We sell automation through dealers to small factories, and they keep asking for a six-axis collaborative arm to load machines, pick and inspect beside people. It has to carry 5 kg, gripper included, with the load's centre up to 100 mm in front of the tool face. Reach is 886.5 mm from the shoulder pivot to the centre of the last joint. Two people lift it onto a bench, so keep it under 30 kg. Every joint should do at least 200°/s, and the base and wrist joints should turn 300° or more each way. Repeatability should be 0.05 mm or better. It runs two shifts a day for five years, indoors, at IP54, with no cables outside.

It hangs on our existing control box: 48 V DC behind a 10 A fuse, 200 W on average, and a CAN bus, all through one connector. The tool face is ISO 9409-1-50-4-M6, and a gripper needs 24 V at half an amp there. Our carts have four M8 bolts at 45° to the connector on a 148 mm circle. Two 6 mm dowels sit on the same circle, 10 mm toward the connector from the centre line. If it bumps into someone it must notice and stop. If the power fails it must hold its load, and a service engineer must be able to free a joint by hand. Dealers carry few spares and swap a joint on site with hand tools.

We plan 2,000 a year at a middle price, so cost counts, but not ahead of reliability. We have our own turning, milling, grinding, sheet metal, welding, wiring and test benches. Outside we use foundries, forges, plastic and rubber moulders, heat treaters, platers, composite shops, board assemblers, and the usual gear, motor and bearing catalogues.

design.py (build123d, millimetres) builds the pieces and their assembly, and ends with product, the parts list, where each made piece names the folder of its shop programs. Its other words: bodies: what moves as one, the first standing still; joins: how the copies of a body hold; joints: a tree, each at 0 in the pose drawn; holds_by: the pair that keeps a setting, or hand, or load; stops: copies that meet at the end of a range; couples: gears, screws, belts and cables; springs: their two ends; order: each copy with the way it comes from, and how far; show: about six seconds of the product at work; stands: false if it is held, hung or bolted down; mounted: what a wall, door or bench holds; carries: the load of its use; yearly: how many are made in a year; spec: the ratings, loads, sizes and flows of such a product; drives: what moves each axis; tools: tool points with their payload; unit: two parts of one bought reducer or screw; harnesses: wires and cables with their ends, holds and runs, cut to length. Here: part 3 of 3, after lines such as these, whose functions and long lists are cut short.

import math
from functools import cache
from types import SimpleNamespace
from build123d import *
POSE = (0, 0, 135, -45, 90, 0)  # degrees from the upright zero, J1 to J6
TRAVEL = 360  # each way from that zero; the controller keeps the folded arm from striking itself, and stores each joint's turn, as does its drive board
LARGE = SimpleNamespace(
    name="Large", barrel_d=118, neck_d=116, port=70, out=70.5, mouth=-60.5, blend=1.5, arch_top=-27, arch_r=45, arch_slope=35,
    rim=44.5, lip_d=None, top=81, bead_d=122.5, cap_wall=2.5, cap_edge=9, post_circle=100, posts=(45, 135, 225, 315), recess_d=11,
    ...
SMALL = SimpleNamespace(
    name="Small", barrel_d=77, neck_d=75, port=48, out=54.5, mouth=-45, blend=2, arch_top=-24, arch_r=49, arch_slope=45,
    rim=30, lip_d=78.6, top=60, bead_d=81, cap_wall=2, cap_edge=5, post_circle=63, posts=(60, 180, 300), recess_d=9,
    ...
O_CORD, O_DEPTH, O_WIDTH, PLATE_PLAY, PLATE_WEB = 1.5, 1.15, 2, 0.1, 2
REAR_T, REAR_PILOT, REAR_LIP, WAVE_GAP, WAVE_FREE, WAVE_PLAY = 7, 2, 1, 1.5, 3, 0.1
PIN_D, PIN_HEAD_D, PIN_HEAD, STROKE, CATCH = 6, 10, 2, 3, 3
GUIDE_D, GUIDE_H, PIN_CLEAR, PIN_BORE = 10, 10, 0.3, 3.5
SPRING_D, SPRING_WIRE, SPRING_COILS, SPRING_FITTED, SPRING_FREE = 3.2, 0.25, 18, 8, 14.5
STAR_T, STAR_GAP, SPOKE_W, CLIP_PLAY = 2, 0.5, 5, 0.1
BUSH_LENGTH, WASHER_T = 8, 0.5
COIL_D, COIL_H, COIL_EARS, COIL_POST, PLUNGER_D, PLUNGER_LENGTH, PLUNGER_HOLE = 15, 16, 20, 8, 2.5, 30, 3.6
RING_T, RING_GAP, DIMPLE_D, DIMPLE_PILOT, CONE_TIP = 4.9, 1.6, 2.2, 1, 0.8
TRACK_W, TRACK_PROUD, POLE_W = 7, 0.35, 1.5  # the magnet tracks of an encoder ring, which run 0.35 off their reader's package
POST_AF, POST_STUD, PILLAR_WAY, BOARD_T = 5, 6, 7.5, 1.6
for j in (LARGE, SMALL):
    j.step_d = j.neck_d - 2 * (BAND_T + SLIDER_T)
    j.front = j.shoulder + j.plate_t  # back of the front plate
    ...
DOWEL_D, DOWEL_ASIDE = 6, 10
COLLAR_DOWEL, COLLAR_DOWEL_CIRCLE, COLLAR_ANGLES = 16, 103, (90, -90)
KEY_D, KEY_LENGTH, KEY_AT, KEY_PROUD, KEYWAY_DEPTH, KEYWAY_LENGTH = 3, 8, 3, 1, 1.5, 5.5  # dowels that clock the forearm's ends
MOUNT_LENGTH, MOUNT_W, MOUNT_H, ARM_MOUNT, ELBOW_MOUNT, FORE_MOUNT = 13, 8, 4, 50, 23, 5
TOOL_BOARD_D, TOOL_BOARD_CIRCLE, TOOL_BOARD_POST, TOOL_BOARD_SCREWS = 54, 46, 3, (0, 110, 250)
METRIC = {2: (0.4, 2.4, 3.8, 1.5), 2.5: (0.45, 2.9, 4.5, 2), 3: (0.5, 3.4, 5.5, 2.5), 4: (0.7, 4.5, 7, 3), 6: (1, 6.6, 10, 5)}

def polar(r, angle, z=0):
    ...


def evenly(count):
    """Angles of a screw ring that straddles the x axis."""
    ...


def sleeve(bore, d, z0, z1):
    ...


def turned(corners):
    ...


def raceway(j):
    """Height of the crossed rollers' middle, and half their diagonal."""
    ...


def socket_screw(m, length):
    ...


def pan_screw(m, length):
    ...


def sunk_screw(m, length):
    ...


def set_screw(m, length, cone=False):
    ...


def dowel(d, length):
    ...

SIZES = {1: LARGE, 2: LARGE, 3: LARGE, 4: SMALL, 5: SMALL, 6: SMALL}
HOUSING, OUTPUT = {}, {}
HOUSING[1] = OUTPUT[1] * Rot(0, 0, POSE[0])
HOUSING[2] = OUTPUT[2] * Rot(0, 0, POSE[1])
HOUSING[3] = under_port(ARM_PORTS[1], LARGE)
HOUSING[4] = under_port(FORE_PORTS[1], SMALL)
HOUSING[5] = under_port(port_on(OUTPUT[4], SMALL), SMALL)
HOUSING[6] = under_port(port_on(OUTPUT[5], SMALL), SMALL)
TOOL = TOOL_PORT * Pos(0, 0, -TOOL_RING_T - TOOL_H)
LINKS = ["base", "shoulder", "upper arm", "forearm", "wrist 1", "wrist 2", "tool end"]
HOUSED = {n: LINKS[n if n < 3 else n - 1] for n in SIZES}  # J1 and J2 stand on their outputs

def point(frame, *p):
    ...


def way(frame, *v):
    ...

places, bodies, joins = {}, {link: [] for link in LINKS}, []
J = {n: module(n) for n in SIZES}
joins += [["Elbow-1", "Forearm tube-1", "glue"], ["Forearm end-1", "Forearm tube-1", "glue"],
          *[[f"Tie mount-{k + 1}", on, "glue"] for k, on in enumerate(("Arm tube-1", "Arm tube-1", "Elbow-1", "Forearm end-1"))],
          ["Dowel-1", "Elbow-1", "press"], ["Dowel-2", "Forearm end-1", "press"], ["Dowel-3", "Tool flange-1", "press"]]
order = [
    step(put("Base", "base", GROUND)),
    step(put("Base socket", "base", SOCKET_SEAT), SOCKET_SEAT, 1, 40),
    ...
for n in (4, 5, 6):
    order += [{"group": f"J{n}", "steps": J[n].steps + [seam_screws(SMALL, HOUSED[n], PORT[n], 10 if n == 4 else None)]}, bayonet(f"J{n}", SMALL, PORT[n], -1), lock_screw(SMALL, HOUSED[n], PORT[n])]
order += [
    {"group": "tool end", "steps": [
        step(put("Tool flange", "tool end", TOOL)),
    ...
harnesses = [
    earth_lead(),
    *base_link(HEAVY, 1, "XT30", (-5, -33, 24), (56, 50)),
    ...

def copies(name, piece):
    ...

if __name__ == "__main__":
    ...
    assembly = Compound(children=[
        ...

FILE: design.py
        *copies("Locating screw M2.5", socket_screw(2.5, 10)),  # Locating screw M2.5
        *copies("Locating screw M3", socket_screw(3, 12)),  # Locating screw M3
        *copies("Screw M2x8", socket_screw(2, 8)),  # Screw M2x8
        *copies("Screw M2x14", socket_screw(2, 14)),  # Screw M2x14
        *copies("Screw M3x6", pan_screw(3, 6)),  # Screw M3x6
        *copies("Screw M3x10", socket_screw(3, 10)),  # Screw M3x10
        *copies("Screw M3x12", socket_screw(3, 12)),  # Screw M3x12
        *copies("Screw M3x20", socket_screw(3, 20)),  # Screw M3x20
        *copies("Screw M4x20", socket_screw(4, 20)),  # Screw M4x20
        *copies("Screw M4x30", socket_screw(4, 30)),  # Screw M4x30
        *copies("Cap screw", pan_screw(3, 8)),  # Cap screw
        *copies("Socket screw", sunk_screw(3, 8)),  # Socket screw
        *copies("Bracket screw", pan_screw(2.2, 6.5)),  # Bracket screw
        *copies("Set screw", set_screw(3, 4)),  # Set screw
        *copies("Cone set screw", set_screw(3, 4, cone=True)),  # Cone set screw
        *copies("Encoder board screw", pan_screw(3, 6)),  # Encoder board screw
        *copies("Sealing washer", turned(sleeve(3.2, 7, 0, WASHER_T))),  # Sealing washer
        *copies("Dowel", dowel(KEY_D, KEY_LENGTH)),  # Dowel
        *copies("Collar dowel", dowel(DOWEL_D, COLLAR_DOWEL)),  # Collar dowel
    ])


# ================================================================ the product
PAINT, BLUE, BAND, ANODISED = "#d2d0d2 paint", "#1c74c8 plastic", "#55555a rubber", "#c4c3c6 anodised aluminium"
CAST, BAR, STRONG, STEEL = "aluminium A356", "aluminium 6061-T6", "aluminium 7075-T6", "steel C45"


def made(name, material, finish, **more):
    return {name: {"folder": name.lower().replace(" ", "_"), "material": material, "finish": finish, **more}}


def bought(name, what, material, finish, grams, **more):
    return {name: {"bought": what, "material": material, "finish": finish, "grams": grams, **more}}


def thread(male, m, start, end):
    return {"male": male, "d": m, "pitch": METRIC[m][0], "from": list(start), "to": list(end)}


def bearing(sizes, kind):
    """Thin-section ball bearings: the motor's lie dry behind the lip seal and have shields; the cable tube's shuts the grease in with contact seals."""
    number = {(35, 47, 7): 6807, (30, 42, 7): 6806, (20, 32, 7): 6804, (20, 27, 4): 6704, (17, 23, 4): 6703, (10, 15, 4): 6700}[sizes]
    return "ball bearing {}-{} {}x{}x{}".format(number, kind, *sizes)


def joint_pieces(j, motor, grams):
    n, g, race = j.name, iter(grams), j.spline + j.spline_t
    gear = f"strain wave reducer, hat type, size {j.size}, {j.ratio - 1}:1, with crossed roller bearing, {j.rated} N m mean load, {j.peak} N m peak"
    magnets = f"absolute magnet ring {j.ring_d} on hub, {j.pole_pairs} pairs of {POLE_W} mm poles and a nonius track"
    grub = lambda bore: [thread(False, 3, (j.ring_d / 2, 0, RING_T / 2), (bore / 2, 0, RING_T / 2))]
    return {
        **made(f"{n} housing", CAST, PAINT),
        **made(f"{n} cap", "PC-ABS", BLUE),
        **made(f"{n} cap gasket", "foam", "black rubber"),
        **made(f"{n} output flange", *((STEEL, "#c4c3c6 nickel") if j is LARGE else (STRONG, ANODISED))),
        **made(f"{n} cable tube", BAR, "aluminium"),
        **made(f"{n} seam band", "rubber NBR", BAND),
        **made(f"{n} sliding ring", "acetal (POM)", "white plastic", flexible=True),
        **made(f"{n} motor shaft", "alloy steel 42CrMo4", "steel"),
        **made(f"{n} front plate", BAR, "aluminium"),
        **made(f"{n} rear plate", BAR, "aluminium"),
        **made(f"{n} brake star", STEEL, "steel"),
        **made(f"{n} friction washer", "phosphor bronze", "bronze"),
        **made(f"{n} encoder board", "FR4", "green"),
        **made(f"{n} drive board", "FR4", "green"),
        **made(f"{n} cable bracket", "PA6", "black plastic"),
        **bought(f"{n} circular spline", gear, "ductile iron", "steel", next(g)),
        **bought(f"{n} flexspline", gear, "steel", "steel", next(g)),
        **bought(f"{n} wave generator", gear, "steel", "steel", next(g)),
        **bought(f"{n} roller bearing outer", gear, "steel", "steel", next(g)),
        **bought(f"{n} roller bearing inner", gear, "steel", "steel", next(g),
                 threads=[thread(False, j.gear_m, polar(j.spline_circle / 2, a, race), polar(j.spline_circle / 2, a, race + j.race_depth)) for a in evenly(j.spline_count)]),
        **bought(f"{n} stator", motor, "steel", "copper", next(g)),
        **bought(f"{n} rotor", motor, "steel", "nickel", next(g)),
        **bought(f"{n} front bearing inner", bearing(j.front_bearing, "2Z C4"), "steel", "steel", next(g)),
        **bought(f"{n} front bearing outer", bearing(j.front_bearing, "2Z C4"), "steel", "steel", next(g)),
        **bought(f"{n} rear bearing inner", bearing(j.rear_bearing, "2Z"), "steel", "steel", next(g)),
        **bought(f"{n} rear bearing outer", bearing(j.rear_bearing, "2Z"), "steel", "steel", next(g)),
        **bought(f"{n} tube bearing inner", bearing(j.tube_bearing, "2RS"), "steel", "steel", next(g)),
        **bought(f"{n} tube bearing outer", bearing(j.tube_bearing, "2RS"), "steel", "steel", next(g)),
        **bought(f"{n} motor encoder ring", f"{magnets}, bore {j.tail_d}", "aluminium", "dark grey paint", next(g), threads=grub(j.tail_d)),
        **bought(f"{n} output encoder ring", f"{magnets}, bore {j.journal}", "aluminium", "dark grey paint", next(g), threads=grub(j.journal)),
        **bought(f"{n} lip seal", "rotary shaft seal {}x{}x{}".format(*j.seal), "rubber NBR", "black rubber", next(g)),
        **bought(f"{n} wave washer", f"wave washer for a bearing of {j.rear_bearing[1]}, {j.wave_w} wide, free height {WAVE_FREE}, {j.preload} N at {WAVE_GAP}",
                 "spring steel", "blackened steel", next(g), flexible=True),
        **bought(f"{n} disc spring", "disc spring for ball bearings {}x{}x{}, free height {}".format(*j.disc), "spring steel", "blackened steel", next(g), flexible=True),
        **bought(f"{n} circlip", f"circlip DIN 471 {j.tail_d}x{j.clip_t}", "spring steel", "blackened steel", next(g), flexible=True),
        **bought(f"{n} cable bush", f"flanged plastic bush {j.bush_bore}x{j.tube_bore}x{BUSH_LENGTH}", "PA6", "dark grey plastic", next(g)),
        **bought(f"{n} encoder circlip", f"circlip DIN 471 {j.journal}x{j.ring_clip.clip_t}", "spring steel", "blackened steel", next(g), flexible=True),
        f"{n} O-ring": {"bought": f"ORING {j.plate_d - 2 * O_WIDTH}x{O_CORD}"},
    }


def post(length):
    deep = min(length - 2, POST_STUD + 1)
    return bought(f"Standoff {length}", f"hexagon spacer M3 x {length}, male and female, steel", "steel", "zinc steel", round(0.15 * length + 0.2, 1),
                  threads=[thread(True, 3, (0, 0, 0), (0, 0, -POST_STUD)), thread(False, 3, (0, 0, length), (0, 0, length - deep))])


# all screws that go into metal get medium thread locker, but for the cap screws and the earth screw
STANDARD = {
    "Seam screw M3x10": "ISO4017 M3x10 10.9", "Seam screw M3x12": "ISO4017 M3x12 10.9", "Seam screw M4x14": "ISO4017 M4x14 10.9",
    "Locating screw M2.5": "ISO4762 M2.5x10", "Locating screw M3": "ISO4762 M3x12",
    "Screw M2x8": "ISO4762 M2x8", "Screw M2x14": "ISO4762 M2x14", "Screw M3x6": "ISO7045 M3x6", "Screw M3x10": "ISO4762 M3x10", "Screw M3x12": "ISO4762 M3x12", "Screw M3x20": "ISO4762 M3x20",
    "Screw M4x20": "ISO4762 M4x20", "Screw M4x30": "ISO4762 M4x30", "Cap screw": "ISO7045 M3x8", "Socket screw": "ISO10642 M3x8", "Bracket screw": "TAPPING 2.2x6.5", "Set screw": "ISO4026 M3x4",
    "Encoder board screw": "ISO7045 M3x6", "Dowel": "ISO2338 3x8", "Collar dowel": "ISO2338 6x16", "Sealing washer": "NYLON M3",
}
SOLENOID = f"tubular push solenoid {COIL_D} x {COIL_H} with conical pole and through plunger, 12 V, 5 W to pull in, 1.2 W to hold, 0.7 N warm and 1 N cold at {STROKE} mm stroke"
SENSE = {n: -1 if n == 4 else 1 for n in SIZES}  # J4's module faces the other way from J2's and J3's

product = {
    "name": "Six-axis collaborative robot arm, 5 kg",
    "yearly": 2000,
    "pieces": {
        **made("Base", CAST, PAINT),
        **made("Base cover", "aluminium 5052-H32", "aluminium"),
        **made("Base gasket", "foam", "black rubber"),
        **made("Arm tube", BAR, PAINT),
        **made("Collar half", BAR, PAINT),
        **made("Elbow", CAST, PAINT),
        **made("Forearm tube", BAR, PAINT),
        **made("Forearm end", STRONG, "aluminium"),
        **made("Trim ring", "rubber NBR", BAND),
        **made("Tool ring", BAR, ANODISED),
        **made("Tool flange", BAR, ANODISED),
        **made("Tool board", "FR4", "green"),
        **made("Brake pin", STEEL, "steel"),
        **made("Brake spring", "spring steel", "steel"),
        **joint_pieces(LARGE, "frameless servo motor 85 x 23, 48 V, 4500 rpm, 1.4 N m at 12 A, 3 N m peak",
                       (170, 105, 150, 480, 405, 490, 170, 9, 20, 8, 17, 1.4, 2.8, 39, 43, 8, 0.6, 4.5, 3.3, 0.5, 0.8)),
        **joint_pieces(SMALL, "frameless servo motor 50 x 13, 48 V, 4000 rpm, 0.2 N m at 2 A, 0.6 N m peak",
                       (42, 42, 36, 170, 120, 110, 30, 6, 12, 2, 3.7, 0.6, 1.3, 9, 12, 2, 0.23, 1.4, 1.3, 0.15, 0.35)),
        **bought("Brake pin guide", f"drill bush DIN 179 B {PIN_D}x{GUIDE_D}x{GUIDE_H}, hardened and ground", "steel", "steel", 3.9),
        **bought("Brake solenoid", SOLENOID, "steel", "zinc steel", 15),
        **bought("Solenoid plunger", SOLENOID, "steel", "steel", 3.2),
        **bought("Base socket", "push-pull panel socket with leads, 2 x 25 A + earth + 2 signal, 60 V, IP67", "brass", "nickel", 60),
        **bought("Tool socket", "M8 8-pin panel socket with leads, IP67", "brass", "nickel", 9, threads=[{"male": True, "d": 8, "pitch": 1, "from": [0, 0, 0], "to": [0, 0, -8]}]),
        **bought("Cone set screw", "set screw with cone point, ISO 4027, M3x4", "steel", "blackened steel", 0.2, threads=[thread(True, 3, (0, 0, 0), (0, 0, -3))]),
        **bought("Tie anchor", "screw-down cable tie anchor, for M3", "PA6", "black plastic", 0.3),
        **bought("Tie mount", f"self-adhesive cable tie mount {MOUNT_LENGTH} x {MOUNT_W}", "PA6", "black plastic", 0.4),
        **bought("Solenoid spacer", f"round spacer 2.2 x 4 x {COIL_POST}", "brass", "brass", 0.6),
        **bought("Tool board spacer", f"round spacer 2.2 x 4 x {TOOL_BOARD_POST}", "brass", "brass", 0.2),
        **post(SMALL.top_post), **post(LARGE.top_post), **post(SMALL.low_post), **post(LARGE.low_post), **post(SMALL.pillar), **post(LARGE.pillar),
        **{name: {"bought": what} for name, what in STANDARD.items()},
    },
    "bodies": bodies,
    "joins": joins,
    "joints": [joint for n, j in SIZES.items() for joint in (
        {"name": f"J{n}", "type": "hinge", "on": LINKS[n - 1], "moves": LINKS[n], "at": point(HOUSING[n], 0, 0, raceway(j)[0]), "axis": way(HOUSING[n], 0, 0, SENSE[n]),
         "range": [-TRAVEL - POSE[n - 1], TRAVEL - POSE[n - 1]]},
        {"name": f"J{n} rotor", "type": "hinge", "on": HOUSED[n], "moves": f"rotor {n}", "at": point(HOUSING[n]), "axis": way(HOUSING[n], 0, 0, SENSE[n])},
        {"name": f"J{n} clutch", "type": "hinge", "on": f"rotor {n}", "moves": f"brake star {n}", "at": point(HOUSING[n], 0, 0, j.star + STAR_T / 2), "axis": way(HOUSING[n], 0, 0, 1),
         "holds_by": [J[n].washers[0], J[n].star]},
        # drawn with the power on: the solenoid holds the pin down, clear of the star
        {"name": f"J{n} brake", "type": "slide", "on": HOUSED[n], "moves": f"brake pin {n}", "at": point(J[n].pin_at(j.rear)), "axis": way(HOUSING[n], 0, 0, 1), "range": [0, STROKE]},
    )],
    "stops": [stop for n, m in J.items() for stop in (
        {"joint": f"J{n} brake", "at": 0, "between": [m.pin, m.guide]},
        {"joint": f"J{n} brake", "at": STROKE, "between": [m.pin, m.coil]},
    )],
    "springs": [{"copy": m.spring, "from": [HOUSED[n], point(m.pin_at(SIZES[n].deck))], "to": [f"brake pin {n}", point(m.pin_at(SIZES[n].deck + SPRING_FITTED))]} for n, m in J.items()],
    # flexspline held, circular spline out: the output turns with the wave generator, at the unit's ratio plus one
    "couples": [{"follows": f"J{n} rotor", "drive": f"J{n}", "ratio": SIZES[n].ratio * (-1 if n < 3 else 1), "between": [m.cam, m.spline], "unit": True} for n, m in J.items()],
    # rated and peak are the reducer's mean and peak loads, which the motor gives at 80% efficiency
    # the brake is a pin catch: a joint may sink by one spoke's pitch, under one degree; the motor lifts the spoke off the pin before the solenoid pulls
    "drives": [
        *[{"joint": f"J{n}", "by": [J[n].stator, J[n].rotor], "rated": j.rated, "peak": j.peak, "speed": j.speed, "brake": True} for n, j in SIZES.items()],
        *[{"joint": f"J{n} brake", "by": [m.coil, m.plunger], "rated": 0.7, "peak": 1, "speed": 150} for n, m in J.items()],
    ],
    "tools": [{"on": "Tool flange-1", "at": point(TOOL), "payload_kg": 5}],
    "carries": [{"on": ["Tool flange-1"], "newtons": 49}],
    "order": order,
    "harnesses": harnesses,
    "show": [
        {"move": {"J2": 25, "J3": -10, "J4": -15}, "seconds": 1},
        {"move": {"J1": -50, "J2": -10, "J3": -60, "J4": 25, "J5": 0, "J6": 90}, "seconds": 1.2},
        {"move": {"J1": -70, "J2": 5, "J3": -75, "J4": -20, "J5": -70, "J6": 360}, "seconds": 1.8},
        {"move": {"J1": -110, "J2": 35, "J3": -30, "J4": -5, "J5": 0, "J6": 180}, "seconds": 1.4},
        {"move": {"J1": 0, "J2": 0, "J3": 0, "J4": 0, "J5": 0, "J6": 0}, "seconds": 1.4},
    ],
    "stands": False,
    "mounted": ["Base-1"],
    "spec": {"grams": 24000, "volts": 48, "watts": 200, "ip": 54, "mates": [["Tool flange-1", "PCD 50"], ["Base-1", "PCD 148"]]},
}
